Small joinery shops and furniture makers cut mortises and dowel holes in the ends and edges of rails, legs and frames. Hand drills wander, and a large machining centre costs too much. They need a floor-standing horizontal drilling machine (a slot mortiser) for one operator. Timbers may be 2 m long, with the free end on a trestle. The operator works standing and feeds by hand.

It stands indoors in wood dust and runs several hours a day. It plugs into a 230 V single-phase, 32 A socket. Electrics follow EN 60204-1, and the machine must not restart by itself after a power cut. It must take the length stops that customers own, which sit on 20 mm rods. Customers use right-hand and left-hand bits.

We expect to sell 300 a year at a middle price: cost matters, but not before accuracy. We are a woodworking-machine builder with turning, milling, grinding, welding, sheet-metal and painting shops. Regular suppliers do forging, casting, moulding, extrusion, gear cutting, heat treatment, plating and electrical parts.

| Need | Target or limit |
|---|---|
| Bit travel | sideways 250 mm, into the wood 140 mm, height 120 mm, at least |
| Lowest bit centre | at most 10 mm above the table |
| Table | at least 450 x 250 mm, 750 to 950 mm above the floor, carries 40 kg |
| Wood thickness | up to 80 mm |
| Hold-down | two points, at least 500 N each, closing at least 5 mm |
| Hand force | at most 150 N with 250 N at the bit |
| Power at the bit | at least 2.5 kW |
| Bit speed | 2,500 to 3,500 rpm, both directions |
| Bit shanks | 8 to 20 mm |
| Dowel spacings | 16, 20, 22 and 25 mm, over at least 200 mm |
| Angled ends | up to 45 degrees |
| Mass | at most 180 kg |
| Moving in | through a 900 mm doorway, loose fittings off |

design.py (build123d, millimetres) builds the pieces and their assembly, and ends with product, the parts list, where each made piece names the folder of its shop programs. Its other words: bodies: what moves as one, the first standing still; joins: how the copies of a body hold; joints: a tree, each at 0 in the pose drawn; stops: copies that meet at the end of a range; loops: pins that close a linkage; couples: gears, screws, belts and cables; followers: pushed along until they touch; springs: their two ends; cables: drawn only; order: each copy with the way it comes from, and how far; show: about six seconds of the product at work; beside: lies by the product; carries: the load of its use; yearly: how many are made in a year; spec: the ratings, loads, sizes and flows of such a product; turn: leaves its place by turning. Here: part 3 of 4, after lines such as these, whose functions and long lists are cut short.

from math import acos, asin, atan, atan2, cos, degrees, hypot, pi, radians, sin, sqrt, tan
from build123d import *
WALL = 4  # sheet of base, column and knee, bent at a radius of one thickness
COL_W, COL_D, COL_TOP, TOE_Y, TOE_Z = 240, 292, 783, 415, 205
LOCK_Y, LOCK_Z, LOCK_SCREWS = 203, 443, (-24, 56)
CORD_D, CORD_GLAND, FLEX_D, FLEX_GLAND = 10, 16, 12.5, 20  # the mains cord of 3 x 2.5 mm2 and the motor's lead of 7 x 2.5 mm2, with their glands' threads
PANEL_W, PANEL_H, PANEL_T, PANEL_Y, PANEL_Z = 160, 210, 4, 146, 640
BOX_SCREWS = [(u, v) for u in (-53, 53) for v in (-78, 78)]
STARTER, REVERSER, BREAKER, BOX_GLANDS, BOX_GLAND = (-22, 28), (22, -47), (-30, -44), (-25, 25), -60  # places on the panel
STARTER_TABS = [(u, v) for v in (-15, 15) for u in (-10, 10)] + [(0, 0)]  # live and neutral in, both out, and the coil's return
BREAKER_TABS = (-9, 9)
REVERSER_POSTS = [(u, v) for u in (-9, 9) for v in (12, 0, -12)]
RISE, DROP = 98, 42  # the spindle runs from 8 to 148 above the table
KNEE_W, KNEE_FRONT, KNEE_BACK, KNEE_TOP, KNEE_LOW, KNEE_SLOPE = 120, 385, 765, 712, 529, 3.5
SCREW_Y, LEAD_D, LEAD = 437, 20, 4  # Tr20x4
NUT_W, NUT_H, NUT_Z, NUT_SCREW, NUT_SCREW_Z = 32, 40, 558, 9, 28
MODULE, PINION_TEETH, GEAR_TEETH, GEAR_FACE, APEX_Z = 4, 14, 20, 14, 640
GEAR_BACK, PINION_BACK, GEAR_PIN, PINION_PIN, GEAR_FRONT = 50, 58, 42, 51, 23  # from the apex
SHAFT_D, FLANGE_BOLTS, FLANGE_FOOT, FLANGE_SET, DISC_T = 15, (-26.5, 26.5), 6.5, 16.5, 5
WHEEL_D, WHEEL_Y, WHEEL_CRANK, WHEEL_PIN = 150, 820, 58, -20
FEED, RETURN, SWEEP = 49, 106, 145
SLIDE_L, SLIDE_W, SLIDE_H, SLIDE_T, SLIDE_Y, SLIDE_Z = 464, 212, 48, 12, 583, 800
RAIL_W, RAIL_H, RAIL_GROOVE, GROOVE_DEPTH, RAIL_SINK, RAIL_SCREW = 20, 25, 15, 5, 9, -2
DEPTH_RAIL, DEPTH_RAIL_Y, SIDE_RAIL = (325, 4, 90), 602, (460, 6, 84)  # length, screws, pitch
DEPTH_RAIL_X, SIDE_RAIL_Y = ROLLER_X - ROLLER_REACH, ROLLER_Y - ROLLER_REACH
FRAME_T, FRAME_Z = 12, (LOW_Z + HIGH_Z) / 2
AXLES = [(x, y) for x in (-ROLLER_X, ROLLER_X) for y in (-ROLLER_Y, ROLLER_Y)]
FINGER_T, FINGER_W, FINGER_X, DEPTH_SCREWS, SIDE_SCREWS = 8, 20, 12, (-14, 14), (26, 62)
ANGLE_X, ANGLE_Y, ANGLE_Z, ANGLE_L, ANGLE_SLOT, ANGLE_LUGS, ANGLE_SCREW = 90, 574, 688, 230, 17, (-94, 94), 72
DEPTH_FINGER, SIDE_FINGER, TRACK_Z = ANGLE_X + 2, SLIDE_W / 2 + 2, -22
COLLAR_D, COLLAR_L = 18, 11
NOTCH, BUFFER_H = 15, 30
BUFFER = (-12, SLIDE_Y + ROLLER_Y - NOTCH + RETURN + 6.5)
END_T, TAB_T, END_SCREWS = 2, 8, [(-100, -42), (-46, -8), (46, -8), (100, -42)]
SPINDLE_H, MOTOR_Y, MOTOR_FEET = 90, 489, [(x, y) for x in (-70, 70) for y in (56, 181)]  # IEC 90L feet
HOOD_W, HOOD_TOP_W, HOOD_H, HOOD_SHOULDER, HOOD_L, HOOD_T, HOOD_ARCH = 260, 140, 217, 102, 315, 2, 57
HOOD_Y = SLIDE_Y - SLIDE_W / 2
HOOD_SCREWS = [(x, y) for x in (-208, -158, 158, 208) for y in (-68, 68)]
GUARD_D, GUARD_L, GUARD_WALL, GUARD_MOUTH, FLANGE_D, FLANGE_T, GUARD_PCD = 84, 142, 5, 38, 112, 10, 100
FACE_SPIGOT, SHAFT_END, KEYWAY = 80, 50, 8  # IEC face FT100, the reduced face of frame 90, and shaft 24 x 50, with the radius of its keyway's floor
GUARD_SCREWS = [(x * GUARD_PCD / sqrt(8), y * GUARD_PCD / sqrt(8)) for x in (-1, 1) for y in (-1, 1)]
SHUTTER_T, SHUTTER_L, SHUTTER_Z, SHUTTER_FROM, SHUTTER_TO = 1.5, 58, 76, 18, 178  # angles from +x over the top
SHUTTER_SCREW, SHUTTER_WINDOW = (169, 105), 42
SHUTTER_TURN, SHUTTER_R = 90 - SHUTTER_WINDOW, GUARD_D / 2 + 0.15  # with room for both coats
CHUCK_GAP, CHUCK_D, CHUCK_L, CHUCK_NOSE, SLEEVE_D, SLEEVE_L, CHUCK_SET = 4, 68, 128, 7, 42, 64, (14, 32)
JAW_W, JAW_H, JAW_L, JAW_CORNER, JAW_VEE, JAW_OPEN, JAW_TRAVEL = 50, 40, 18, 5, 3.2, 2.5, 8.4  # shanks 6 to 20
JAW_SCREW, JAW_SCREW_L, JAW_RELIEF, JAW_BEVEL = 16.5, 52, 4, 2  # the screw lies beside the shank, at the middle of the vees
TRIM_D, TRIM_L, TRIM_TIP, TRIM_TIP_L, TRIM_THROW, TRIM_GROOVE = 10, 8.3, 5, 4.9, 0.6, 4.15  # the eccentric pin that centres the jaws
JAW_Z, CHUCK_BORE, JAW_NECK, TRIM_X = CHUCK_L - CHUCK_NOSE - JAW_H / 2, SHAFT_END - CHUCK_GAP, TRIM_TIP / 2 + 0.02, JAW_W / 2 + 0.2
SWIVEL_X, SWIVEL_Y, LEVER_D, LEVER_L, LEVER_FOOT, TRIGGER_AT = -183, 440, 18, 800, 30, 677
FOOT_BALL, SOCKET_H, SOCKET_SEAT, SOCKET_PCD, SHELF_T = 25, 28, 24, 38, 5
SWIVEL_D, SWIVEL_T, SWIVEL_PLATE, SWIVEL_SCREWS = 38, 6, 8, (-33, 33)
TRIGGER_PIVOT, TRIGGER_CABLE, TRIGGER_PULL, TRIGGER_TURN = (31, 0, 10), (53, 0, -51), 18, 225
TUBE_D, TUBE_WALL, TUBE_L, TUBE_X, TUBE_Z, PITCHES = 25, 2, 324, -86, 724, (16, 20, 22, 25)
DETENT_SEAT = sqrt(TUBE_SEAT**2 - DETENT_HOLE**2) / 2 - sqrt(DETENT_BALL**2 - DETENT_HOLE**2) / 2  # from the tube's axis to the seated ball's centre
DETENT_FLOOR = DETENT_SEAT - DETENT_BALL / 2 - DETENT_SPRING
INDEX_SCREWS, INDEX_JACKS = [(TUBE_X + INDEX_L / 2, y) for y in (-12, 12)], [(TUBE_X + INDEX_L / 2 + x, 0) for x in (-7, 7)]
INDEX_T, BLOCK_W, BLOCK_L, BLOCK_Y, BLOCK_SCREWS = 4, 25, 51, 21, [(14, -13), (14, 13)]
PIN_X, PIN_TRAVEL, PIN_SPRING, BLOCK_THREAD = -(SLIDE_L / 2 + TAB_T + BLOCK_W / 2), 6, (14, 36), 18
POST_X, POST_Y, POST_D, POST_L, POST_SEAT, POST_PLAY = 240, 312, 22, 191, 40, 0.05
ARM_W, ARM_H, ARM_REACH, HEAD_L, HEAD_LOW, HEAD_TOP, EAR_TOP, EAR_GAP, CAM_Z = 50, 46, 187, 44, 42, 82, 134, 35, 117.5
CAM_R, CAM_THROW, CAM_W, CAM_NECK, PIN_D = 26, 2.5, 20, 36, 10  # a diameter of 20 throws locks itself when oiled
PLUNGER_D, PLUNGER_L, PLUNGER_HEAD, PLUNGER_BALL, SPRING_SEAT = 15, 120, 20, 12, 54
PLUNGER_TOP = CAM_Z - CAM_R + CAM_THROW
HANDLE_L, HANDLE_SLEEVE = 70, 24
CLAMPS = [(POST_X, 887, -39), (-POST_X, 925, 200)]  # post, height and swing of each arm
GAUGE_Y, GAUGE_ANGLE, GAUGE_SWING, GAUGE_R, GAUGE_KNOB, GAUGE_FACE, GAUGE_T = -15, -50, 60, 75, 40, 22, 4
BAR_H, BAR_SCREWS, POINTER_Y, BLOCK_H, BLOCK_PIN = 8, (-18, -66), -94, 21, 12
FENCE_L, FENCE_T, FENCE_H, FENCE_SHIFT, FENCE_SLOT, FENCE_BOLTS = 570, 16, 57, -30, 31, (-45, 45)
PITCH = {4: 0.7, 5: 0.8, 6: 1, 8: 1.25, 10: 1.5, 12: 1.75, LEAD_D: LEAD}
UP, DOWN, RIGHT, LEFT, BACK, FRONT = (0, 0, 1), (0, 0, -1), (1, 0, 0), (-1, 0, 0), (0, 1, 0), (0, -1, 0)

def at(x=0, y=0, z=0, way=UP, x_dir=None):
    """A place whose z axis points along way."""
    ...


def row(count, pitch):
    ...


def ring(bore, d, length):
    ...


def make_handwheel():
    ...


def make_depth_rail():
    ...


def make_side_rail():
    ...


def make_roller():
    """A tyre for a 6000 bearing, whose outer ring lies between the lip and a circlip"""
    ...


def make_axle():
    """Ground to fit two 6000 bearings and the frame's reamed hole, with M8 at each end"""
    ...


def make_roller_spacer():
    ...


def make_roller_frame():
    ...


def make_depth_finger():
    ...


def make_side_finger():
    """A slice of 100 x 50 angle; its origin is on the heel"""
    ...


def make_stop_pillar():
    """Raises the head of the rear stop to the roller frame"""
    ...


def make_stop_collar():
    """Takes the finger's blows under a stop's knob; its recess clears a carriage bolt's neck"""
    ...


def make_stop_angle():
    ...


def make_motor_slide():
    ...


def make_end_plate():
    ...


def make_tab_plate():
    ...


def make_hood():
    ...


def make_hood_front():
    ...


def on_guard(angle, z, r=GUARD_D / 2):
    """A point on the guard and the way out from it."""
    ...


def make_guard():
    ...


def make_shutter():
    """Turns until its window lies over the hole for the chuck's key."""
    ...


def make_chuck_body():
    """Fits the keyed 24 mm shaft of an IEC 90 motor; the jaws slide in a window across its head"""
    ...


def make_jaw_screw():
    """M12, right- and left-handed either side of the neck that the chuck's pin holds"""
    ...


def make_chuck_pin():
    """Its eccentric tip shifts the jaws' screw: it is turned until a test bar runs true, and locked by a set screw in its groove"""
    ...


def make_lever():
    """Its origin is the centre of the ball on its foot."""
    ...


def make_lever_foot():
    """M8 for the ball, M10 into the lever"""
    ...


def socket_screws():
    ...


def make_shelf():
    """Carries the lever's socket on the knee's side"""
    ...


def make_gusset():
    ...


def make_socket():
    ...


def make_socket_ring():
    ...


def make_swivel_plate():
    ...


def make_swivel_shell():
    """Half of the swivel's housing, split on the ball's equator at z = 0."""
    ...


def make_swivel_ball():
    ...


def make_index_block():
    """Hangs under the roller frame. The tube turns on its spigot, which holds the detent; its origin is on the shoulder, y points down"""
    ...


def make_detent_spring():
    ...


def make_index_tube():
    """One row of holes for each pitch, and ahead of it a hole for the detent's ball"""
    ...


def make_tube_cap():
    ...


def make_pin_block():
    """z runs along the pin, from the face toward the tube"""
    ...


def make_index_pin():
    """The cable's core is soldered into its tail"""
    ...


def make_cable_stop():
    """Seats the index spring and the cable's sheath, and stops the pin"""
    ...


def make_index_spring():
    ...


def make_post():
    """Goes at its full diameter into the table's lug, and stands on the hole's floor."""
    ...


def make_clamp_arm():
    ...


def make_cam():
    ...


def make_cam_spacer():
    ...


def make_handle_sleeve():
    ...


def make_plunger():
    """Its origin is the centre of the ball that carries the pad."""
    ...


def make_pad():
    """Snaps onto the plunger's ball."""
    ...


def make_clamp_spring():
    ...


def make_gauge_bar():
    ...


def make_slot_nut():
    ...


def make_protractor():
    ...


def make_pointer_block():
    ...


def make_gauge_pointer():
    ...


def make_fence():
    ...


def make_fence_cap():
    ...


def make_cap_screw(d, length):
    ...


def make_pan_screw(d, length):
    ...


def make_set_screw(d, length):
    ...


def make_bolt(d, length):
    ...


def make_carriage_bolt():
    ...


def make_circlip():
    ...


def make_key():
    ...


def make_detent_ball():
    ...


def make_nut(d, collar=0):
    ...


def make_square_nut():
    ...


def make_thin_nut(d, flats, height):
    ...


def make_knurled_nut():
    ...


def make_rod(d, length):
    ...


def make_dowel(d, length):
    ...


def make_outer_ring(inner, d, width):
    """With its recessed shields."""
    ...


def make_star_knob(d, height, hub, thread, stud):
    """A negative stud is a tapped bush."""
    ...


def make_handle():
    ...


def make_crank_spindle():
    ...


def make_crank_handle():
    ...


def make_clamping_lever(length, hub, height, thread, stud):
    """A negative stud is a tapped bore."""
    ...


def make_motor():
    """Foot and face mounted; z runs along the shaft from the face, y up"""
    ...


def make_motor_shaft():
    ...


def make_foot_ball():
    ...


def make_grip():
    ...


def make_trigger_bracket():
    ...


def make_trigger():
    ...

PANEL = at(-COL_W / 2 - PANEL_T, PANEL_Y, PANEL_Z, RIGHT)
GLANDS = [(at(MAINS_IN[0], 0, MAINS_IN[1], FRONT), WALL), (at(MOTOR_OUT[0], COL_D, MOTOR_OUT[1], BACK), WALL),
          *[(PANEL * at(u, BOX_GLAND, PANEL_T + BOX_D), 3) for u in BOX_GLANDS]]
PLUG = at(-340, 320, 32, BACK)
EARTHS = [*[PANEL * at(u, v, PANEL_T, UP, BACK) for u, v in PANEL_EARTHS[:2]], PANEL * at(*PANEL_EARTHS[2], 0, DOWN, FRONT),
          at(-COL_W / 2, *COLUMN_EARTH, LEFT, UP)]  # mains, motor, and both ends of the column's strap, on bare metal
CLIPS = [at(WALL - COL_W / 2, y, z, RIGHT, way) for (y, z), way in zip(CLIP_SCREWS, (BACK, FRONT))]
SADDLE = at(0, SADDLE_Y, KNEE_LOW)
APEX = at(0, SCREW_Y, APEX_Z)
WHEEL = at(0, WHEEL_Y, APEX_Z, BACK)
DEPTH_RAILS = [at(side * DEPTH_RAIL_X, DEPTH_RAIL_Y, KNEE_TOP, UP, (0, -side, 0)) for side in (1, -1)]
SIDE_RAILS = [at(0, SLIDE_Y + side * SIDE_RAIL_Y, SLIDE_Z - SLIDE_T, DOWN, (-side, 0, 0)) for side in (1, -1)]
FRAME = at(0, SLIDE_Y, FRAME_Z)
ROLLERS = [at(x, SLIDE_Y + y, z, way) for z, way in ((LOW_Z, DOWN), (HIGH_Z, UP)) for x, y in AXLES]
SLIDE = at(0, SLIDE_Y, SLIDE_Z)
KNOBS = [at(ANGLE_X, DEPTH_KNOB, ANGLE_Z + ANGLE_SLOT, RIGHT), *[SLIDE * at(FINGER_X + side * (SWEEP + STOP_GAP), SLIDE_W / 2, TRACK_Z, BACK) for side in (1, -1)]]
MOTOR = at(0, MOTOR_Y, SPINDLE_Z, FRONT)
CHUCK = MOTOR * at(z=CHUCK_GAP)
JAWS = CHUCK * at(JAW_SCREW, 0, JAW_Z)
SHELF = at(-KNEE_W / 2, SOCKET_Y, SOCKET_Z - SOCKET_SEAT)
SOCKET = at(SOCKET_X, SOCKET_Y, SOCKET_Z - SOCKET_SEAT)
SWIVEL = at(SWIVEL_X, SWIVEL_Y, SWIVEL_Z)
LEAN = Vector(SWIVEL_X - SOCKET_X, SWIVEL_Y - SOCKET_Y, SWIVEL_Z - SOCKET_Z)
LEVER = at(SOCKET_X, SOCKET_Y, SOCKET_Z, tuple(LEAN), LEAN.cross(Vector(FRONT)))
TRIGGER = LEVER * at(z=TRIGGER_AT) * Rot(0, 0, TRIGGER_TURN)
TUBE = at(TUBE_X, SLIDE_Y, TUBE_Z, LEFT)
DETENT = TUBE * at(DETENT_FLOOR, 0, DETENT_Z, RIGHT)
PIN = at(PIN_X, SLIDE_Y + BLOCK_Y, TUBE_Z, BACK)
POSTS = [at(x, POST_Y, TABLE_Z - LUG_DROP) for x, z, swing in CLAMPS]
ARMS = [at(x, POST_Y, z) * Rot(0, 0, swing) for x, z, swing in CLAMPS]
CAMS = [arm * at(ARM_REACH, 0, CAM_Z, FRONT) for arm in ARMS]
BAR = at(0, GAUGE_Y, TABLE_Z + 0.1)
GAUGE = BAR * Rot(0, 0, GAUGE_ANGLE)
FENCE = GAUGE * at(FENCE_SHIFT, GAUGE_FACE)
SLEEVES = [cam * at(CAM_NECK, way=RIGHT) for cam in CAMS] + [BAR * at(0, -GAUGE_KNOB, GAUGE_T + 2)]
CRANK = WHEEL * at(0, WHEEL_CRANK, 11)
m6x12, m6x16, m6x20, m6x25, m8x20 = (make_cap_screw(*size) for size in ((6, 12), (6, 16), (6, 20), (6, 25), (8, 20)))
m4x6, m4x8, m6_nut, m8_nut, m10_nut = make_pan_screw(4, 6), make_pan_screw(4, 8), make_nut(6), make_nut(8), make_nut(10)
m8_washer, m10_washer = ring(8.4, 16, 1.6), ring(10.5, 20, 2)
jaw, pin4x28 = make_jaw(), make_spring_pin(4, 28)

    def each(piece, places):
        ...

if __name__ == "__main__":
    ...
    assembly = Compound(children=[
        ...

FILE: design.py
        at(0, KNEE_BACK, APEX_Z, BACK) * at(0, SHAFT_D / 2 + 3.99, FLANGE_SET, BACK) * make_set_screw(4, 4),  # Flange set screw-1
        *each(make_bolt(6, 16), [at(x, KNEE_BACK + FLANGE_FOOT, APEX_Z, BACK) for x in FLANGE_BOLTS]),  # Flange bolt

        *each(make_thin_nut(6, 11, 5), [at(x, KNEE_BACK - WALL, APEX_Z, FRONT) for x in FLANGE_BOLTS]),  # Weld nut
        WHEEL * make_handwheel(),  # Handwheel-1
        WHEEL * at(0, -14, WHEEL_PIN, BACK) * pin4x28,  # Wheel pin-1
        CRANK * make_crank_spindle(),  # Crank spindle-1
        CRANK * make_crank_handle(),  # Crank handle-1

        *each(make_depth_rail(), DEPTH_RAILS),  # Depth rail
        *each(m6x25, [bar * at(x, RAIL_SCREW, RAIL_H - RAIL_SINK) for bar in DEPTH_RAILS for x in row(*DEPTH_RAIL[1:])]),  # Depth rail screw

        *each(make_rod(6, 60), [DEPTH_RAILS[0] * at(x, 30 - DEPTH_RAIL_X, RAIL_H / 2, BACK) for x in row(DEPTH_RAIL[1] - 1, DEPTH_RAIL[2])]),  # Depth stud
        *each(m6_nut, [bar * at(x, -RAIL_W / 2, RAIL_H / 2, FRONT) for bar in DEPTH_RAILS for x in row(DEPTH_RAIL[1] - 1, DEPTH_RAIL[2])]),  # Depth stud nut
        at(*BUFFER, KNEE_TOP) * make_stop_pillar(),  # Stop pillar-1
        at(*BUFFER, KNEE_TOP + BUFFER_H) * make_cap_screw(8, 40),  # Rear stop-1

        at(ANGLE_X, ANGLE_Y, ANGLE_Z) * make_stop_angle(),  # Stop angle-1
        *each(m6x12, [at(ANGLE_SCREW, ANGLE_Y + y, ANGLE_Z + 3) for y in ANGLE_LUGS]),  # Angle screw
        *each(make_stop_collar(), KNOBS),  # Stop collar
        KNOBS[0] * at(z=-3, way=DOWN) * make_carriage_bolt(),  # Depth bolt-1
        KNOBS[0] * at(z=COLLAR_L) * make_star_knob(32, 20, 12, 6, -12),  # Depth knob-1
        *each(make_star_knob(40, 25, 14, 6, 20), [knob * at(z=COLLAR_L) for knob in KNOBS[1:]]),  # Stop knob
        *each(make_square_nut(), [knob * at(z=-3, way=DOWN) for knob in KNOBS[1:]]),  # Stop nut
        FRAME * make_roller_frame(),  # Roller frame-1
        *each(make_roller_spacer(), [roller * at(z=-4, way=DOWN) for roller in ROLLERS]),  # Roller spacer
        *each(make_roller(), ROLLERS),  # Roller
        *each(make_outer_ring(15.1, 26, 8), [roller * at(z=-4) for roller in ROLLERS]),  # Roller bearing outer
        *each(ring(10, 15.1, 8), [roller * at(z=-4) for roller in ROLLERS]),  # Roller bearing inner
        *each(make_circlip(), [roller * at(z=-4, way=DOWN) for roller in ROLLERS]),  # Roller circlip
        *each(make_axle(), [FRAME * at(x, y) for x, y in AXLES]),  # Axle
        *each(m8_washer, [roller * at(z=4) for roller in ROLLERS]),  # Axle washer
        *each(m8_nut, [roller * at(z=5.6) for roller in ROLLERS]),  # Axle nut
        FRAME * at(DEPTH_FINGER, way=RIGHT) * make_depth_finger(),  # Depth finger-1
        FRAME * at(FINGER_X, SIDE_FINGER + FINGER_T, -FRAME_T / 2 - FINGER_T, UP, LEFT) * make_side_finger(),  # Side finger-1
        *each(m6x20, [FRAME * at(DEPTH_FINGER + FINGER_T, y, 0, RIGHT) for y in DEPTH_SCREWS] + [FRAME * at(FINGER_X, y, FRAME_T / 2) for y in SIDE_SCREWS]),  # Finger screw
        TUBE * make_index_block(),  # Index block-1
        *each(make_cap_screw(8, 25), [FRAME * at(x, y, FRAME_T / 2) for x, y in INDEX_SCREWS]),  # Index screw
        *each(make_set_screw(5, 12), [FRAME * at(x, y, FRAME_T / 2) for x, y in INDEX_JACKS]),  # Index jack
        DETENT * make_detent_spring(),  # Detent spring-1
        DETENT * at(z=DETENT_SEAT - DETENT_FLOOR) * make_detent_ball(),  # Detent ball-1
        TUBE * make_index_tube(),  # Index tube-1
        TUBE * at(z=TUBE_L, way=DOWN) * make_tube_cap(),  # Tube cap-1
        TUBE * at(z=TUBE_L + 15) * make_rod(8, 320),  # Tie rod-1
        TUBE * at(z=TUBE_L + INDEX_T, x_dir=BACK) * make_clamping_lever(63, 18.5, 26, 8, -13),  # Index lever-1

        SLIDE * make_motor_slide(),  # Motor slide-1
        *each(make_side_rail(), SIDE_RAILS),  # Side rail
        *each(m6x25, [bar * at(x, RAIL_SCREW, RAIL_H - RAIL_SINK) for bar in SIDE_RAILS for x in row(*SIDE_RAIL[1:])]),  # Side rail screw
        *each(make_rod(6, 80), [SIDE_RAILS[0] * at(x, 40 - SIDE_RAIL_Y, RAIL_H / 2, BACK) for x in row(SIDE_RAIL[1] - 1, SIDE_RAIL[2])]),  # Side stud
        *each(m6_nut, [bar * at(x, -RAIL_W / 2, RAIL_H / 2, FRONT) for bar in SIDE_RAILS for x in row(SIDE_RAIL[1] - 1, SIDE_RAIL[2])]),  # Side stud nut
        SLIDE * at(SLIDE_L / 2, way=RIGHT) * make_end_plate(),  # End plate-1
        SLIDE * at(-SLIDE_L / 2 - TAB_T, way=RIGHT) * make_tab_plate(),  # Tab plate-1
        *each(make_pan_screw(4, 10), [SLIDE * at(SLIDE_L / 2 + END_T, y, z, RIGHT) for y, z in END_SCREWS]),  # End screw
        *each(make_cap_screw(4, 16), [SLIDE * at(-SLIDE_L / 2 - TAB_T, y, z, LEFT) for y, z in END_SCREWS]),  # Tab screw
        PIN * make_pin_block(),  # Pin block-1
        *each(m6x20, [PIN * at(BLOCK_W / 2 + TAB_T, v, u, RIGHT) for u, v in BLOCK_SCREWS]),  # Block screw
        PIN * make_index_pin(),  # Index pin-1
        PIN * at(z=PIN_SPRING[0]) * make_index_spring(),  # Index spring-1
        PIN * at(z=BLOCK_L) * make_cable_stop(),  # Cable stop-1
        MOTOR * make_motor(),  # Motor-1
        MOTOR * make_motor_shaft(),  # Motor shaft-1
        *each(m8_washer, [at(x, MOTOR_Y + y, SLIDE_Z + 12) for x, y in MOTOR_FEET]),  # Motor washer
        *each(make_bolt(8, 25), [at(x, MOTOR_Y + y, SLIDE_Z + 13.6) for x, y in MOTOR_FEET]),  # Motor bolt
        MOTOR * at(KEYWAY, 0, SHAFT_END / 2, RIGHT, UP) * make_key(),  # Motor key-1
        CHUCK * make_chuck_body(),  # Chuck body-1
        *each(make_set_screw(8, 10), [CHUCK * at(0, 21.99, z, BACK) for z in CHUCK_SET]),  # Chuck set screw
        CHUCK * at(TRIM_X, 0, JAW_Z, RIGHT) * make_chuck_pin(),  # Chuck pin-1
        CHUCK * at(TRIM_X + TRIM_L / 2, 0, JAW_Z + 4.5 + 12) * make_set_screw(4, 12),  # Chuck pin screw-1
        JAWS * at(way=BACK) * make_jaw_screw(),  # Jaw screw-1
        CHUCK * at(0, JAW_OPEN, JAW_Z) * jaw,  # Right jaw-1
        CHUCK * at(0, -JAW_OPEN, JAW_Z, DOWN) * jaw,  # Left jaw-1
        MOTOR * make_guard(),  # Guard-1
        *each(m6x20, [MOTOR * at(x, y, FLANGE_T) for x, y in GUARD_SCREWS]),  # Guard screw
        MOTOR * make_shutter(),  # Shutter-1
        MOTOR * at(*on_guard(*SHUTTER_SCREW, SHUTTER_R + SHUTTER_T)[0], on_guard(*SHUTTER_SCREW)[1], UP) * m4x6,  # Shutter screw-1
        at(0, HOOD_Y, SLIDE_Z) * make_hood(),  # Hood-1
        at(0, HOOD_Y + HOOD_T, SLIDE_Z, FRONT) * make_hood_front(),  # Hood front-1
        *each(ring(6.4, 18, 1.6), [SLIDE * at(x, y, HOOD_T + SWIVEL_PLATE * (x < 0 and y < 0)) for x, y in HOOD_SCREWS]),  # Hood washer
        *each(m6x12, [SLIDE * at(x, y, HOOD_T + 1.6) for x, y in HOOD_SCREWS if x > 0 or y > 0]),  # Hood screw
        *each(m6x20, [SLIDE * at(x, y, HOOD_T + SWIVEL_PLATE + 1.6) for x, y in HOOD_SCREWS if x < 0 and y < 0]),  # Plate screw

        SHELF * make_shelf(),  # Shelf-1
        SHELF * at(-SHELF_T, way=BACK, x_dir=LEFT) * make_gusset(),  # Gusset-1
        SOCKET * make_socket(),  # Socket-1
        SOCKET * at(z=SOCKET_H) * make_socket_ring(),  # Socket ring-1
        *each(make_cap_screw(5, 35), [SOCKET * at(x, y, SOCKET_H + 2) for x, y in socket_screws()]),  # Socket screw
        SWIVEL * at(z=-SWIVEL_T - SWIVEL_PLATE) * make_swivel_plate(),  # Swivel plate-1
        *each(make_swivel_shell(), [SWIVEL * at(way=DOWN), SWIVEL]),  # Swivel shell
        *each(m6x20, [SWIVEL * at(x, 0, SWIVEL_T) for x in SWIVEL_SCREWS]),  # Swivel screw
        LEVER * at(z=LEAN.length) * make_swivel_ball(),  # Swivel ball-1
        LEVER * make_lever(),  # Lever-1
        LEVER * make_lever_foot(),  # Lever foot-1
        LEVER * make_foot_ball(),  # Foot ball-1
        LEVER * at(z=LEVER_L) * make_grip(),  # Grip-1
        TRIGGER * make_trigger_bracket(),  # Trigger bracket-1
        TRIGGER * make_trigger(),  # Trigger-1

        *each(make_post(), POSTS),  # Post
        *each(m10_washer, [at(x, POST_Y, COL_TOP, DOWN) for x, z, swing in CLAMPS]),  # Post washer
        *each(make_nut(10, 3), [at(x, POST_Y, COL_TOP - 2, DOWN) for x, z, swing in CLAMPS]),  # Post nut
        *each(make_clamp_arm(), ARMS),  # Clamp arm
        *each(make_star_knob(50, 34, 18, 10, 20), [arm * at(0, (POST_PLAY - POST_D) / 2 - 20, ARM_H / 2, FRONT) for arm in ARMS]),  # Arm knob
        *each(make_clamp_spring(), [arm * at(ARM_REACH, 0, SPRING_SEAT) for arm in ARMS]),  # Clamp spring
        *each(make_plunger(), [arm * at(ARM_REACH, 0, PLUNGER_TOP - PLUNGER_L) for arm in ARMS]),  # Plunger
        *each(make_pad(), [arm * at(ARM_REACH, 0, PLUNGER_TOP - PLUNGER_L) for arm in ARMS]),  # Pad
        *each(make_cam(), CAMS),  # Cam
        *each(make_cam_spacer(), [cam * at(z=side * (CAM_W / 2 + 0.05), way=(0, 0, side)) for cam in CAMS for side in (1, -1)]),  # Cam spacer
        *each(make_dowel(PIN_D, ARM_W), [cam * at(z=-ARM_W / 2) for cam in CAMS]),  # Cam pin
        *each(make_rod(8, 55), [sleeve * at(z=HANDLE_SLEEVE + 17) for sleeve in SLEEVES]),  # Handle stud
        *each(make_handle_sleeve(), SLEEVES),  # Handle sleeve
        *each(make_handle(), [sleeve * at(z=HANDLE_SLEEVE) for sleeve in SLEEVES]),  # Handle

        BAR * make_gauge_bar(),  # Gauge bar-1
        *each(make_slot_nut(), [BAR * at(0, y, -BAR_H, DOWN) for y in BAR_SCREWS]),  # Slot nut
        *each(make_pan_screw(5, 8), [BAR * at(0, y, -BAR_H - 2, DOWN) for y in BAR_SCREWS]),  # Slot nut screw
        BAR * at(z=-BAR_H) * make_dowel(6, 12),  # Gauge pivot-1
        GAUGE * make_protractor(),  # Protractor-1
        BAR * at(0, -GAUGE_KNOB, GAUGE_T) * ring(8.4, 24, 2),  # Gauge washer-1
        BAR * at(0, POINTER_Y) * make_pointer_block(),  # Pointer block-1
        BAR * at(0, POINTER_Y - 7, BLOCK_PIN, FRONT) * make_dowel(8, 30),  # Pointer block pin-1
        BAR * at(0, POINTER_Y, BLOCK_H) * make_gauge_pointer(),  # Gauge pointer-1
        BAR * at(0, POINTER_Y, BLOCK_H + 1) * make_pan_screw(5, 30),  # Gauge pointer screw-1
        FENCE * make_fence(),  # Fence-1
        *each(make_fence_cap(), [FENCE * at(side * FENCE_L / 2, FENCE_T / 2, 0, (side, 0, 0), (0, side, 0)) for side in (1, -1)]),  # Fence cap
        *each(make_bolt(6, 20), [GAUGE * at(x, GAUGE_FACE + 2, FENCE_SLOT, BACK) for x in FENCE_BOLTS]),  # Fence bolt
        *each(make_knurled_nut(), [GAUGE * at(x, GAUGE_FACE - GAUGE_T, FENCE_SLOT, FRONT) for x in FENCE_BOLTS]),  # Fence nut
    ])


# ---- Product

GREY, RED, BLACK, ZINC, OXIDE, PLASTIC = "#b3aca8 paint", "#e0352b paint", "black paint", "zinc steel", "blackened steel", "black plastic"
S235, DC01, FREE, C45, IRON, ALLOY = "mild steel S235", "steel DC01", "free-cutting steel 11SMnPb30", "steel C45", "cast iron", "aluminium 6061-T6"

MADE = {
    (S235, GREY): "Base, Column front, Column side, Column back, Column top, Column foot, Switch panel, Knee side, Knee back, Knee front, Knee top, Angle lug, Shelf, Gusset",
    (DC01, GREY): "Knee cover, End plate",
    (DC01, RED): "Door, Hood, Hood front, Height pointer, Gauge pointer",
    (DC01, BLACK): "Shutter",
    (S235, ZINC): "Lock tongue, Roller frame, Depth finger, Stop angle, Tab plate, Index block, Socket ring, Slot nut",
    ("structural steel S355", OXIDE): "Gear bracket, Side finger",
    (S235, OXIDE): "Swivel plate, Swivel shell, Index tube, Protractor, Gauge bar, Pointer block",
    ("stainless steel 304", "stainless steel"): "Height scale",
    (IRON, "steel"): "Table, Guide, Lead nut",
    (IRON, GREY): "Saddle",
    ("cast steel", "steel"): "Bevel gear, Bevel pinion",
    ("aluminium A356", RED): "Clamp arm",
    ("aluminium A356", GREY): "Guard",
    ("aluminium A356", BLACK): "Handwheel",
    (ALLOY, "aluminium"): "Slot block, Right stop block, Left stop block, Pin block",
    ("aluminium 5052-H32", "aluminium"): "Edge plate",
    ("aluminium 6063-T6", "aluminium"): "Motor slide, Fence",
    ("brass C360", "brass"): "Gib, Cable stop",
    ("acetal (POM)", PLASTIC): "Swivel ball",
    (C45, OXIDE): "Lead screw, End disc, Depth rail, Side rail, Roller, Axle, Index pin",
    ("alloy steel 42CrMo4", OXIDE): "Cam, Chuck body, Chuck pin, Right jaw, Left jaw, Jaw screw, Lever foot",
    ("alloy steel 42CrMo4", "chrome"): "Post",
    (FREE, OXIDE): "Wheel shaft, Roller spacer, Stop pillar, Stop collar, Tube cap, Socket, Cam spacer, Handle sleeve",
    (C45, "chrome"): "Lever, Plunger",
    ("spring steel", "steel"): "Index spring, Detent spring, Clamp spring",
    ("PA12", PLASTIC): "Pad, Fence cap",
}

STANDARD = {
    "ISO4762 M4x16": "Tab screw", "ISO4762 M5x35": "Socket screw", "ISO4762 M6x12": "Angle screw", "ISO4762 M6x16": "Edge screw",
    "ISO4762 M6x20": "Slot block screw, Finger screw, Block screw", "ISO4762 M6x25": "Depth rail screw, Side rail screw", "ISO4762 M6x30": "Saddle screw",
    "ISO4762 M8x20": "Table screw, Guide screw, Bracket screw", "ISO4762 M8x25": "Index screw", "ISO4762 M8x40": "Stop block screw, Rear stop",
    "ISO4762 M8x55": "Lead nut screw", "ISO4762 M10x16": "Foot screw",
    "ISO7045 M4x6": "Earth screw, Clip screw, Shutter screw", "ISO7045 M4x10": "End screw", "ISO7045 M4x12": "Box screw",
    "ISO7045 M4x8": "Lock screw, Tongue screw, Switch screw, Panel screw, Scale screw, Height pointer screw, Cover screw",
    "ISO7045 M5x8": "Slot nut screw", "ISO7045 M5x30": "Gauge pointer screw",
    "ISO4017 M6x16": "Flange bolt", "ISO4017 M6x20": "Fence bolt", "ISO4017 M8x20": "End bolt", "ISO4017 M8x25": "Motor bolt",
    "ISO4026 M4x4": "Flange set screw", "ISO4026 M4x12": "Chuck pin screw", "ISO4026 M5x12": "Index jack",
    "ISO4026 M8x10": "Chuck set screw", "ISO4026 M8x16": "Level screw", "ISO4026 M8x30": "Gib screw",
    "ROD M6x60": "Depth stud", "ROD M6x80": "Side stud", "ROD M8x55": "Handle stud", "ROD M8x320": "Tie rod",  # grade 8.8
    "ISO4032 M6": "Depth stud nut, Side stud nut", "ISO4032 M8": "Gib nut, Axle nut", "ISO4032 M10": "Lead screw nut",
    "ISO7040 M10": "Post nut", "DIN466 M6": "Fence nut",
    "ISO7089 M8": "Table washer, Guide washer, Motor washer, Axle washer", "ISO7089 M10": "Foot washer, Post washer",
    "BALL 6": "Detent ball", "ISO2338 6x12": "Gauge pivot", "ISO2338 10x50": "Cam pin",
    "BEARING 6000": "Roller bearing outer, Roller bearing inner", "BEARING 6002": "Shaft bearing outer, Shaft bearing inner",
    "large washer ISO 7093 M4": "Tongue washer", "large washer ISO 7093 M8": "Gauge washer", "spring washer DIN 127 M4": "Earth washer",
    "slotted spring pin ISO 8752 4 x 28": "Gear pin, Pinion pin, Wheel pin", "ball bearing 6301-2RS": "Screw bearing outer, Screw bearing inner",
    "parallel key DIN6885 A 8 x 7 x 40, steel C45": "Motor key",
}
BLACKENED = {"ISO4762 M6x12": "Hood screw", "ISO4762 M6x20": "Plate screw, Guard screw, Swivel screw", "large washer ISO 7093 M6": "Hood washer", "ISO2338 8x30": "Pointer block pin"}


def thread(male, d, start, end, pitch=None):
    return {"male": male, "d": d, "pitch": pitch or PITCH[d], "from": list(start), "to": list(end)}


def stud(d, length):
    return [thread(True, d, (0, 0, 0), (0, 0, -length))]


def unit(name, material, finish, grams, threads=()):
    return {"bought": name, "material": material, "finish": finish, "grams": grams, "threads": list(threads)}


PIECES = {name: {"folder": name.lower().replace(" ", "_"), "material": material, "finish": finish} for (material, finish), names in MADE.items() for name in names.split(", ")}
PIECES |= {name: {"bought": size, "material": "steel", "finish": finish} for table, finish in ((STANDARD, ZINC), (BLACKENED, OXIDE)) for size, names in table.items() for name in names.split(", ")}
HINGE_UNIT, LOCK_UNIT, FLANGE_UNIT = "weld-on pin hinge, lift-off, 10 x 50", "flush panel lock 28 x 102 with key", "oval flanged bearing unit KFL002, shaft 15"
STARTER_UNIT = "no-volt release switch, 2-pole, 230 V 20 A, with a coil terminal and a latching emergency stop flap"
TRIGGER_UNIT, CRANK_UNIT = "Bowden cable hand lever with clamp for an 18 mm bar", "revolving handle 23 x 75, M8 spindle"
MOTOR_UNIT = "single-phase induction motor 90L of raised output, foot and reduced face FT100, 230 V 3 kW 2800 rpm, with capacitor and thermal cut-out on its own two leads"
PIECES |= {
    "Hinge pin": unit(HINGE_UNIT, S235, GREY, 18), "Hinge barrel": unit(HINGE_UNIT, S235, RED, 11),
    "Lock": unit(LOCK_UNIT, "zinc", "chrome", 120, [thread(False, 4, (0, v, 0), (0, v, 6.5)) for v in LOCK_SCREWS]),
    "Lock barrel": unit(LOCK_UNIT, "zinc", "chrome", 25, [thread(False, 4, (0, 0, -9.4), (0, 0, 0.6))]),
    "Switch box": unit("back box 120 x 170 x 80 with gasket, IP54", "ABS V0", "light grey plastic", 220, [thread(False, 4, (u, v, 0), (u, v, 12)) for u, v in BOX_SCREWS]),
    "Starter": unit(STARTER_UNIT, "PA6 V0", "#e6dcc0 plastic", 110), "Start button": unit(STARTER_UNIT, "PA6 V0", "green plastic", 4), "Stop button": unit(STARTER_UNIT, "PA6 V0", "red plastic", 4),
    "Stop flap": unit(STARTER_UNIT, "PA6 V0", "yellow plastic", 12), "Stop mushroom": unit(STARTER_UNIT, "PA6 V0", "red plastic", 10),
    # Its links feed both windings in either position, and cross only the auxiliary one
    "Reversing switch": unit("rotary cam reversing switch for a single-phase motor, 4-pole with links fitted, 230 V 25 A", "PA6 V0", PLASTIC, 130),
    "Circuit breaker": unit("thermal circuit breaker 250 V 20 A, push to reset, panel neck M12 x 1", "PA6 V0", PLASTIC, 20, [thread(True, 12, (0, 0, 0), (0, 0, -9), 1)]),
    "Breaker nut": unit("panel nut M12 x 1", "brass", "chrome", 1.4, [thread(False, 12, (0, 0, 0), (0, 0, 3), 1)]),
    "Cord clip": unit("rubber-lined P-clip cord clamp DIN 3016, 10 mm", "steel", ZINC, 5),
    "Motor clip": unit("rubber-lined P-clip cord clamp DIN 3016, 12.5 mm", "steel", ZINC, 6),
    "Weld nut": unit("hexagon weld nut DIN 929 M6", "steel", GREY, 3, [thread(False, 6, (0, 0, 0), (0, 0, 5))]),
    "Earth tag": unit("earthing ring tag M4, crimped, 2.5 mm2", "copper", "tin", 1),
    "Gland": unit("long-thread gland M16 x 1.5 for 10 mm cord, black nylon", "PA6", PLASTIC, 7, [thread(True, 16, (0, 0, 0), (0, 0, -10), 1.5)]),
    "Gland nut": unit("gland locknut M16 x 1.5", "PA6", PLASTIC, 1.3, [thread(False, 16, (0, 0, 0), (0, 0, 5), 1.5)]),
    "Motor gland": unit("long-thread gland M20 x 1.5 for 7 to 13 mm cord, black nylon", "PA6", PLASTIC, 11, [thread(True, 20, (0, 0, 0), (0, 0, -10), 1.5)]),
    "Motor gland nut": unit("gland locknut M20 x 1.5", "PA6", PLASTIC, 2, [thread(False, 20, (0, 0, 0), (0, 0, 6), 1.5)]),
    "Plug": unit("industrial mains plug IEC 60309, 2P+E, 230 V 32 A, on a cord of 3 x 2.5 mm2", "PA6", "blue plastic", 190),
    "Stop lever": unit("adjustable clamping lever M6 x 25, lever 45 mm, zinc", "zinc", BLACK, 37, stud(6, 25)),
    "Gib lever": unit("adjustable clamping lever M8 x 25, lever 63 mm, zinc", "zinc", BLACK, 80, stud(8, 25)),
    "Index lever": unit("tapped clamping lever M8, lever 63 mm, zinc", "zinc", BLACK, 70, [thread(False, 8, (0, 0, 0), (0, 0, 13))]),
    "Stop knob": unit("star knob 40, M6x20 steel stud", "PA6", PLASTIC, 24, stud(6, 20)),
    "Depth knob": unit("star knob 32, M6 steel bush, DIN 6336", "PA6", PLASTIC, 12, [thread(False, 6, (0, 0, 0), (0, 0, 12))]),
    "Depth bolt": unit("carriage bolt M6 x 25, DIN 603, class 4.6, zinc plated", "steel", ZINC, 9, [thread(True, 6, (0, 0, -7), (0, 0, -25))]),
    "Arm knob": unit("star knob 50, M10x20 steel stud, DIN 6336", "PA6", PLASTIC, 57, stud(10, 20)),
    "Crank spindle": unit(CRANK_UNIT, "steel", ZINC, 50, stud(8, 14)), "Crank handle": unit(CRANK_UNIT, "PA6", PLASTIC, 25),
    "Roller circlip": unit("bore circlip DIN 472 26 x 1.2, groove 27.2 x 1.3", "spring steel", OXIDE, 1.6) | {"flexible": True},
    "Handle": unit("fluted taper handle 27 x 70, M8 bush", "bakelite", PLASTIC, 40, [thread(False, 8, (0, 0, 0), (0, 0, 22))]),
    "Stop nut": unit("square nut DIN 557 M6", "steel", ZINC, 3, [thread(False, 6, (0, 0, 0), (0, 0, 5))]),
    "Flange bearing": unit(FLANGE_UNIT, "zinc", "aluminium", 60), "Flange bearing inner": unit(FLANGE_UNIT, "steel", "steel", 25, [thread(False, 4, (0, SHAFT_D / 2, FLANGE_SET), (0, 11, FLANGE_SET))]),
    "Motor": unit(MOTOR_UNIT, "aluminium A380", "#6f7d86 paint", 17000, [thread(False, 6, (x, y, 0), (x, y, -14)) for x, y in GUARD_SCREWS]),
    "Motor shaft": unit(MOTOR_UNIT, C45, "steel", 400),
    "Foot ball": unit("steel ball knob DIN 319 C, 25 mm, M8", "steel", "steel", 55, [thread(False, 8, (0, 0, 10), (0, 0, -4.5))]),
    "Grip": unit("rubber handle grip 18 x 116", "rubber", "black rubber", 35),
    "Trigger bracket": unit(TRIGGER_UNIT, "aluminium A380", BLACK, 45), "Trigger": unit(TRIGGER_UNIT, "aluminium A380", BLACK, 30),
}
for name, threads in {
    "Lead screw": [thread(True, LEAD_D, (0, 0, NUT_Z - RISE - APEX_Z), (0, 0, GEAR_FRONT))], "Lead nut": [thread(False, LEAD_D, (0, 0, 0), (0, 0, NUT_H))],
    "Jaw screw": [thread(True, 12, (0, 0, side * JAW_NECK), (0, 0, side * JAW_SCREW_L / 2)) for side in (1, -1)],
    **{f"{hand} jaw": [thread(False, 12, (JAW_SCREW, JAW_RELIEF, 0), (JAW_SCREW, JAW_L, 0))] for hand in ("Right", "Left")},
    "Cable stop": [thread(True, 12, (0, 0, -3), (0, 0, PIN_SPRING[1] - BLOCK_L))], "Pin block": [thread(False, 12, (0, 0, BLOCK_L), (0, 0, BLOCK_L - BLOCK_THREAD))],
}.items():
    PIECES[name]["threads"] = threads

BODIES = {"frame": []}


def coming(way, travel):
    return {"path": way} if isinstance(way[0], tuple) else {"from": way, "travel": travel}


def by_door(*moves):
    return *moves, (300, 0, 0)


def put(body, name, way=UP, travel=60, numbers=(1,)):
    """One step of the order of assembly; it also enters the copies in their body."""
    copies = [f"{part}-{n}" for part in name.split(", ") for n in numbers]
    for copy, owner in zip(copies, body.split(", ") * len(copies)):
        BODIES.setdefault(owner, []).append(copy)
    return [{"put": copies, **coming(way, travel)}]


def group(name, steps, way=UP, travel=300):
    return [{"group": name, "steps": steps}, {"put": ["@" + name], **coming(way, travel)}]


def upto(n):
    return range(1, n + 1)


def point(place, *local):
    return [round(v, 4) for v in (place * Pos(*local)).position]


def toward(place, local=UP):
    return [round(v, 6) for v in (place * Pos(*local)).position - place.position]


def rails(body, name, bars, studs):
    """Two rails with the studs and nuts that spread them."""
    out = toward(bars[0], BACK)
    back = toward(bars[1], BACK)
    return (put(body, f"{name} stud", numbers=upto(studs)) + put(body, f"{name} stud nut", out, 40, upto(studs))
            + put(body, f"{name} stud nut", back, 40, range(studs + 1, 2 * studs + 1)) + put(body, f"{name} rail", out) + put(body, f"{name} rail", back, numbers=[2]))


def roller(n):
    return group(f"roller {n}", put(f"roller {n}", "Roller", numbers=[n])
                 + put(f"roller {n}, carriage", "Roller bearing outer, Roller bearing inner", toward(ROLLERS[n - 1], DOWN), numbers=[n])
                 + put(f"roller {n}", "Roller circlip", toward(ROLLERS[n - 1], DOWN), numbers=[n]), toward(ROLLERS[n - 1]), 60)


def earth(way, numbers):
    return [step for name in ("Earth tag", "Earth washer", "Earth screw") for step in put("frame", name, way, numbers=numbers)]


def clamp(n):
    arm, cam, plunger, place, one = f"arm {n}", f"cam {n}", f"plunger {n}", ARMS[n - 1], [n]
    out, side = toward(place, RIGHT), toward(place, FRONT)
    return group(f"clamp {n}", put(arm, "Clamp arm", numbers=one) + put(arm, "Clamp spring", UP, 90, one) + put(plunger, "Plunger", UP, 180, one)
                 + put(plunger, "Pad", DOWN, 40, one) + put(cam, "Cam", UP, 60, one) + put(cam, "Cam spacer", UP, 60, [2 * n - 1, 2 * n]) + put(arm, "Cam pin", side, 60, one)
                 + put(cam, "Handle stud", out, 40, one) + put(cam, "Handle sleeve", out, 60, one) + put(cam, "Handle", out, 40, one) + put(arm, "Arm knob", side, 40, one), UP, 200)


ORDER = (
    put("frame", "Base")
    + group("column", put("frame", "Column foot") + put("frame", "Column front", FRONT, 450) + put("frame", "Column back", BACK, 200) + put("frame", "Column top")
            + put("frame", "Column side", LEFT) + put("frame", "Hinge pin", RIGHT, numbers=upto(2)))
    + put("frame", "Foot washer", DOWN, numbers=upto(6)) + put("frame", "Foot screw", DOWN, numbers=upto(6))
    + group("guide", put("frame", "Guide") + put("frame", "Lead nut", BACK) + put("frame", "Lead nut screw", FRONT, 80, upto(2)) + put("frame", "Height scale", RIGHT)
            + put("frame", "Scale screw", RIGHT, numbers=upto(2)), BACK)
    + put("frame", "Guide washer", by_door((0, -120, 0), (0, 0, -180)), numbers=upto(4)) + put("frame", "Guide screw", by_door((0, -120, 0), (0, 0, -180)), numbers=upto(4))
    + group("knee", put("knee", "Knee front") + put("knee", "Knee top") + put("knee", "Knee back", BACK) + put("knee", "Weld nut", ((0, -20, 0), (150, 0, 0)), numbers=[2])
            + put("knee", "Weld nut", ((0, -20, 0), (-150, 0, 0)))
            + put("knee", "Knee side", RIGHT) + put("knee", "Knee side", LEFT, numbers=[2]) + put("knee", "Angle lug", RIGHT, numbers=upto(2)) + put("knee", "Shelf", LEFT) + put("knee", "Gusset", LEFT, 140)
            + group("gears", put("knee", "Gear bracket") + put("knee, lead screw", "Screw bearing outer, Screw bearing inner")
                    + put("knee, handwheel", "Shaft bearing outer, Shaft bearing inner", BACK)
                    + group("lead screw", put("lead screw", "Lead screw") + put("lead screw", "Bevel gear") + put("lead screw", "Gear pin", BACK), DOWN, 120)
                    + put("lead screw", "Lead screw nut") + put("handwheel", "Bevel pinion", DOWN, 250), DOWN)
            + put("knee", "Bracket screw", numbers=upto(2)) + put("handwheel", "Wheel shaft", BACK, 320) + put("handwheel", "Pinion pin", DOWN, 140)
            + put("knee, handwheel", "Flange bearing, Flange bearing inner", BACK, 90) + put("knee", "Flange bolt", BACK, numbers=upto(2)) + put("handwheel", "Flange set screw", DOWN)
            + put("knee", "Knee cover") + put("knee", "Cover screw", numbers=upto(2))
            + put("knee", "Saddle", FRONT) + put("knee", "Saddle screw", FRONT, numbers=upto(8)) + put("knee", "Gib", UP, 200) + put("knee", "Gib screw", LEFT, numbers=upto(3))
            + put("knee", "Gib nut", LEFT, numbers=upto(3)) + put("knee", "Gib lever", LEFT), UP, 340)
    + put("lead screw", "End disc", DOWN) + put("lead screw", "End bolt", DOWN) + put("knee", "Height pointer", RIGHT) + put("knee", "Height pointer screw", RIGHT)
    + group("depth rails", rails("knee", "Depth", DEPTH_RAILS, DEPTH_RAIL[1] - 1)) + put("knee", "Depth rail screw", numbers=upto(2 * DEPTH_RAIL[1]))
    + group("stop angle", put("knee", "Stop angle") + put("depth stop", "Depth bolt", LEFT) + put("depth stop", "Stop collar", RIGHT) + put("depth stop", "Depth knob", RIGHT), UP, 80)
    + put("knee", "Angle screw", numbers=upto(2))
    + group("carriage", put("carriage", "Roller frame") + put("carriage", "Axle", UP, 80, upto(4))
            + put("carriage", "Roller spacer", DOWN, numbers=upto(4)) + put("carriage", "Roller spacer", numbers=range(5, 9))
            + [step for n in upto(8) for step in roller(n)]
            + [step for way, numbers in ((DOWN, upto(4)), (UP, range(5, 9))) for name in ("Axle washer", "Axle nut") for step in put("carriage", name, way, numbers=numbers)]
            + put("carriage", "Depth finger", RIGHT) + put("carriage", "Finger screw", RIGHT, numbers=(1, 2)) + put("carriage", "Side finger", DOWN, 80)
            + put("carriage", "Finger screw", numbers=(3, 4)) + put("carriage", "Index block", DOWN) + put("carriage", "Index screw", numbers=upto(2))
            + put("carriage", "Index jack", numbers=upto(2)) + put("carriage", "Detent spring", BACK, 22) + put("detent", "Detent ball", BACK, 22) + put("carriage", "Tie rod", LEFT)
            + [step | {"aside": {"Detent ball-1": [0, -1, 0]}} for step in put("index tube", "Index tube", LEFT, 360)] + put("carriage", "Tube cap", LEFT) + put("carriage", "Index lever", LEFT), BACK)
    + put("knee", "Stop pillar") + put("knee", "Rear stop")
    + group("motor slide", put("slide", "Motor slide") + group("side rails", rails("slide", "Side", SIDE_RAILS, SIDE_RAIL[1] - 1), DOWN, 80)
            + put("slide", "Side rail screw", DOWN, numbers=upto(2 * SIDE_RAIL[1])) + put("side stop 1", "Stop nut", RIGHT, 100) + put("side stop 2", "Stop nut", LEFT, 100, [2]), RIGHT, 700)
    + put("side stop 1, side stop 2", "Stop collar", BACK, numbers=(2, 3)) + put("side stop 1, side stop 2", "Stop knob", BACK, numbers=upto(2))
    + put("slide", "End plate", RIGHT) + put("slide", "End screw", RIGHT, numbers=upto(4))
    + group("indexer", put("slide", "Pin block") + put("pin", "Index pin", BACK, 70) + put("slide", "Index spring", BACK) + put("slide", "Cable stop", BACK)
            + put("slide", "Tab plate", RIGHT) + put("slide", "Block screw", RIGHT, numbers=upto(2)), BACK, 260)
    + put("slide", "Tab screw", LEFT, numbers=upto(4))
    + put("slide, spindle", "Motor, Motor shaft", UP, 200) + put("slide", "Motor washer", UP, 10, upto(4)) + put("slide", "Motor bolt", UP, 27, upto(4))
    + put("spindle", "Motor key", RIGHT)
    + group("chuck", put("spindle", "Chuck body") + group("jaws", put("jaw screw", "Jaw screw") + put("right jaw", "Right jaw") + put("left jaw", "Left jaw", DOWN), UP, 80)
            + put("spindle", "Chuck pin", RIGHT) + put("spindle", "Chuck pin screw", FRONT), FRONT, 70)
    + put("spindle", "Chuck set screw", numbers=upto(2))
    + put("slide", "Guard", FRONT, 160) + put("slide", "Guard screw", FRONT, 160, upto(4)) + put("shutter", "Shutter")
    + put("slide", "Shutter screw", toward(MOTOR, on_guard(*SHUTTER_SCREW)[1]))
    + group("hood", put("slide", "Hood") + put("slide", "Hood front", FRONT))
    + put("knee", "Socket", UP, 40)
    + put("slide", "Swivel plate") + put("slide", "Hood washer", numbers=upto(8)) + put("slide", "Hood screw", numbers=upto(6)) + put("slide", "Plate screw", numbers=upto(2))
    + put("lever", "Foot ball", UP, 40) + put("knee", "Socket ring", UP, 40) + put("knee", "Socket screw", numbers=upto(3))
    + put("slide", "Swivel shell") + put("swivel", "Swivel ball") + put("slide", "Swivel shell", numbers=[2]) + put("slide", "Swivel screw", numbers=upto(2))
    + group("lever", put("lever", "Lever") + put("lever", "Lever foot", toward(LEVER, DOWN)), toward(LEVER)) + put("lever, trigger", "Trigger bracket, Trigger", toward(LEVER), 200) + put("lever", "Grip", toward(LEVER), 150)
    + group("handwheel", put("handwheel", "Handwheel") + put("handwheel, crank", "Crank spindle, Crank handle", BACK), BACK, 60) + put("handwheel", "Wheel pin", UP, 90)
    + put("frame", "Level screw", numbers=upto(4))
    + group("table", put("frame", "Table") + put("frame", "Edge plate", BACK) + put("frame", "Edge screw", BACK, numbers=upto(4))
            + put("frame", "Slot block", FRONT) + put("frame", "Slot block screw", FRONT, 120, upto(2))
            + put("frame", "Right stop block", RIGHT) + put("frame", "Stop block screw", RIGHT, numbers=(1, 2))
            + put("frame", "Left stop block", LEFT) + put("frame", "Stop block screw", LEFT, numbers=(3, 4)) + put("frame", "Stop lever", numbers=upto(2))
            + put("frame", "Post", UP, 90, upto(2)) + put("frame", "Post washer", DOWN, numbers=upto(2)) + put("frame", "Post nut", DOWN, numbers=upto(2)), FRONT, 400)
    + put("frame", "Table washer", by_door((0, 0, -250)), numbers=upto(4)) + put("frame", "Table screw", by_door((0, 0, -250)), numbers=upto(4))
    + put("frame", "Gland", FRONT) + put("frame", "Gland nut", by_door((0, 120, 0), (0, 0, 150))) + put("frame", "Motor gland", BACK) + put("frame", "Motor gland nut", by_door((0, -120, 0), (0, 0, 150)))
    + [step for name, n, y in (("Cord clip", 1, 70), ("Clip screw", 1, 70), ("Motor clip", 1, -70), ("Clip screw", 2, -70)) for step in put("frame", name, by_door((60, 0, 0), (0, y, 120)), numbers=[n])]
    + group("door", put("door", "Door") + put("door", "Hinge barrel", FRONT, numbers=upto(2))
            + put("door, lock", "Lock, Lock barrel", RIGHT) + put("door", "Lock screw", LEFT, numbers=upto(2)), by_door((0, 0, 20), (0, 3, 0)))
    + [step for name in ("Lock tongue", "Tongue washer", "Tongue screw") for step in put("lock", name, ((-60, 0, 0), (0, -70, 180), (-300, 0, 0)))]
    + group("switches", put("frame", "Switch panel") + put("frame, frame, stop button, stop flap, stop flap", "Starter, Start button, Stop button, Stop flap, Stop mushroom", LEFT, 80)
            + put("frame", "Reversing switch", LEFT, 80)
            + put("frame", "Switch screw", LEFT, numbers=upto(4)) + put("frame", "Circuit breaker", RIGHT) + put("frame", "Breaker nut", LEFT) + earth(RIGHT, (1, 2))
            + group("box", put("frame", "Switch box") + put("frame", "Gland, Motor gland", RIGHT, numbers=[2]) + put("frame", "Gland nut, Motor gland nut", LEFT, 90, [2]), RIGHT, 100)
            + put("frame", "Box screw", LEFT, numbers=upto(4)), LEFT, 200)
    + put("frame", "Panel screw", LEFT, numbers=upto(4)) + earth(LEFT, (3, 4)) + put("frame", "Plug")
    + clamp(1) + clamp(2)
    + group("gauge", put("gauge", "Gauge bar") + put("gauge", "Gauge pivot") + put("gauge", "Slot nut", DOWN, numbers=upto(2)) + put("gauge", "Slot nut screw", DOWN, numbers=upto(2))
            + put("protractor", "Protractor") + put("gauge", "Handle stud", numbers=[3]) + put("gauge", "Gauge washer", UP, 70) + put("gauge", "Handle sleeve", UP, 70, [3])
            + put("gauge", "Handle", numbers=[3]) + put("gauge", "Pointer block") + put("gauge", "Pointer block pin", FRONT) + put("gauge", "Gauge pointer", UP, 9)
            + put("gauge", "Gauge pointer screw")
            + group("fence", put("fence", "Fence") + put("protractor", "Fence bolt", toward(FENCE, LEFT), 320) + put("protractor", "Fence bolt", toward(FENCE, RIGHT), 320, [2])
                    + put("fence", "Fence cap", toward(FENCE, RIGHT)) + put("fence", "Fence cap", toward(FENCE, LEFT), numbers=[2]), toward(FENCE, BACK), 60)
            + put("protractor", "Fence nut", toward(FENCE, FRONT), 16, upto(2)), FRONT, 320)
)


def joint(kind, body, on, place, axis=UP, span=None, name=None, **words):
    return {"name": name or body, "type": kind, "on": on, "moves": body, "at": point(place, 0, 0, 0), "axis": toward(place, axis), **({"range": span} if span else {}), **words}


def couple(follows, drive, ratio, *between, **words):
    return {"follows": follows, "drive": drive, "ratio": ratio, "between": list(between), **words}


def cable(d, finish, *through):
    return {"d": d, "finish": finish, "through": [[body, list(place), list(way)] for body, place, way in through]}


def gland(n, sign):
    """A cable's way through a gland, outward (1) or inward (-1)."""
    place = GLANDS[n][0]
    return [("frame", point(place, 0, 0, z), toward(place, (0, 0, sign))) for z in (-10, 23)[::sign]]


def core(colour, *through):
    return cable(3.2, colour + " plastic", *through)


def terminal(u, v, depth, sense):
    """A core's end in the switch box, which it leaves (1) or comes to (-1)."""
    return "frame", point(PANEL, u, v, depth), (sense, 0, 0)


def tag(n, sense):
    return "frame", point(EARTHS[n], 17.8, 0, 2.45), toward(EARTHS[n], (sense, 0, 0))


def clip(n, way):
    return "frame", point(CLIPS[n], 14, 0, (CORD_D, FLEX_D)[n] / 2 + 2), way


TABS = [(STARTER[0] + u, STARTER[1] + v, 53) for u, v in STARTER_TABS]
TERMINALS = [(REVERSER[0] + u, REVERSER[1] + v, 52) for u, v in REVERSER_POSTS]

FUSE = [(BREAKER[0], BREAKER[1] + v, PANEL_T + 42) for v in BREAKER_TABS]
MAINS = [("frame", point(PLUG, 0, 0, 5), FRONT), ("frame", (-240, 150, 58), (0.6, -0.8, 0.2)), ("frame", (-105, -50, 175), (0.2, -0.2, 1)), *gland(0, -1), clip(0, UP), *gland(2, -1)]
MOTOR_LEAD = [*gland(3, 1), clip(1, DOWN), *gland(1, 1), ("frame", (-70, 490, 156), BACK), ("frame", (-70, 590, 338), (0, 0.2, 1)), ("knee", (-75, 625, 490), (-0.1, 0.3, 1)),
              ("slide", (-105, 750, 800), UP), ("slide", point(MOTOR, -45, 100, -230), (0.4, -1, 0.2)), ("slide", point(MOTOR, -20, 100, -138), FRONT)]
SHEATH = [("lever", point(TRIGGER, *TRIGGER_CABLE), toward(TRIGGER, DOWN)), ("knee", (-232, 398, 800), DOWN), ("knee", (-225, 435, 530), (0.1, 0.4, -1)), ("knee", (-150, 560, 435), BACK),
          ("slide", point(PIN, 0, 50, BLOCK_L + 90), UP), ("slide", point(PIN, 0, 0, BLOCK_L + 10), FRONT)]
TURNS = 360 / LEAD * GEAR_TEETH / PINION_TEETH  # degrees of the handwheel for 1 mm
FREE_PIN = {"trigger": TRIGGER_PULL}

product = {
    "name": "Horizontal slot mortiser",
    "yearly": 300,
    "pieces": PIECES,
    "bodies": BODIES,
    # Studs, set screws, the end bolt, the nuts of lead screw and axles and the screws on motor and chuck also have thread locker, which is listed only for the clamps' handles
    "joins": [[a, b, kind] for kind, pairs in {
        "weld": [("Column front-1", "Column side-1"), ("Column front-1", "Column back-1"), ("Column side-1", "Column back-1"),
                 *[(f"Column {plate}-1", f"Column {wall}-1") for plate in ("top", "foot") for wall in ("front", "side")], ("Column top-1", "Column back-1"),
                 *[(f"Knee side-{n}", f"Knee {plate}-1") for n in upto(2) for plate in ("front", "top", "back")], ("Knee top-1", "Knee front-1"), ("Knee top-1", "Knee back-1"),
                 *[pair for n in upto(2) for pair in ((f"Hinge pin-{n}", "Column front-1"), (f"Hinge barrel-{n}", "Door-1"), (f"Angle lug-{n}", "Knee side-1"), (f"Weld nut-{n}", "Knee back-1"))],
                 ("Hood-1", "Hood front-1"), ("Shelf-1", "Knee side-2"), ("Shelf-1", "Gusset-1")],
        "press": [*[(f"Roller-{n}", f"Roller bearing outer-{n}") for n in upto(8)], ("Screw bearing outer-1", "Gear bracket-1"), ("Shaft bearing outer-1", "Gear bracket-1"),
                  ("Gear pin-1", "Bevel gear-1"), ("Gear pin-1", "Lead screw-1"), ("Pinion pin-1", "Bevel pinion-1"), ("Pinion pin-1", "Wheel shaft-1"),
                  ("Wheel pin-1", "Handwheel-1"), ("Wheel pin-1", "Wheel shaft-1"), ("Grip-1", "Lever-1"),
                  ("Gauge pivot-1", "Gauge bar-1"), ("Pointer block pin-1", "Pointer block-1"), *[(f"Cam pin-{n}", f"Clamp arm-{n}") for n in upto(2)]],
        "glue": [*[(f"Fence cap-{n}", "Fence-1") for n in upto(2)],
                 *[pair for n in upto(2) for pair in ((f"Handle stud-{n}", f"Cam-{n}"), (f"Handle-{n}", f"Handle stud-{n}"))]],
        "snap": [(f"Pad-{n}", f"Plunger-{n}") for n in upto(2)],  # a pad also tilts on its ball
        "clamp": [("Trigger bracket-1", "Lever-1")],
    }.items() for a, b in pairs],
    # The knobs and levers that clamp a setting turn on their threads, the gib and the chuck's pin are set once, and the start button and the reverser's knob move; all are listed at rest
    "joints": [
        joint("slide", "knee", "frame", SADDLE, UP, [-DROP, RISE], "height"),
        joint("hinge", "handwheel", "knee", WHEEL, DOWN, [-DROP * TURNS, RISE * TURNS]),
        joint("hinge", "crank", "handwheel", CRANK),
        joint("hinge", "lead screw", "knee", APEX),
        joint("slide", "carriage", "knee", FRAME, FRONT, [-RETURN, FEED], "depth", after={"side": 0}),
        joint("slide", "slide", "carriage", SLIDE, RIGHT, [-SWEEP, SWEEP], "side", after=FREE_PIN),
        *[joint("hinge", f"roller {n}", "carriage", place) for n, place in enumerate(ROLLERS, 1)],
        joint("slide", "depth stop", "knee", KNOBS[0], RIGHT, [0, FEED + RETURN], after={"depth": -RETURN, "side": 0}, holds_by=["Stop collar-1", "Stop angle-1"]),
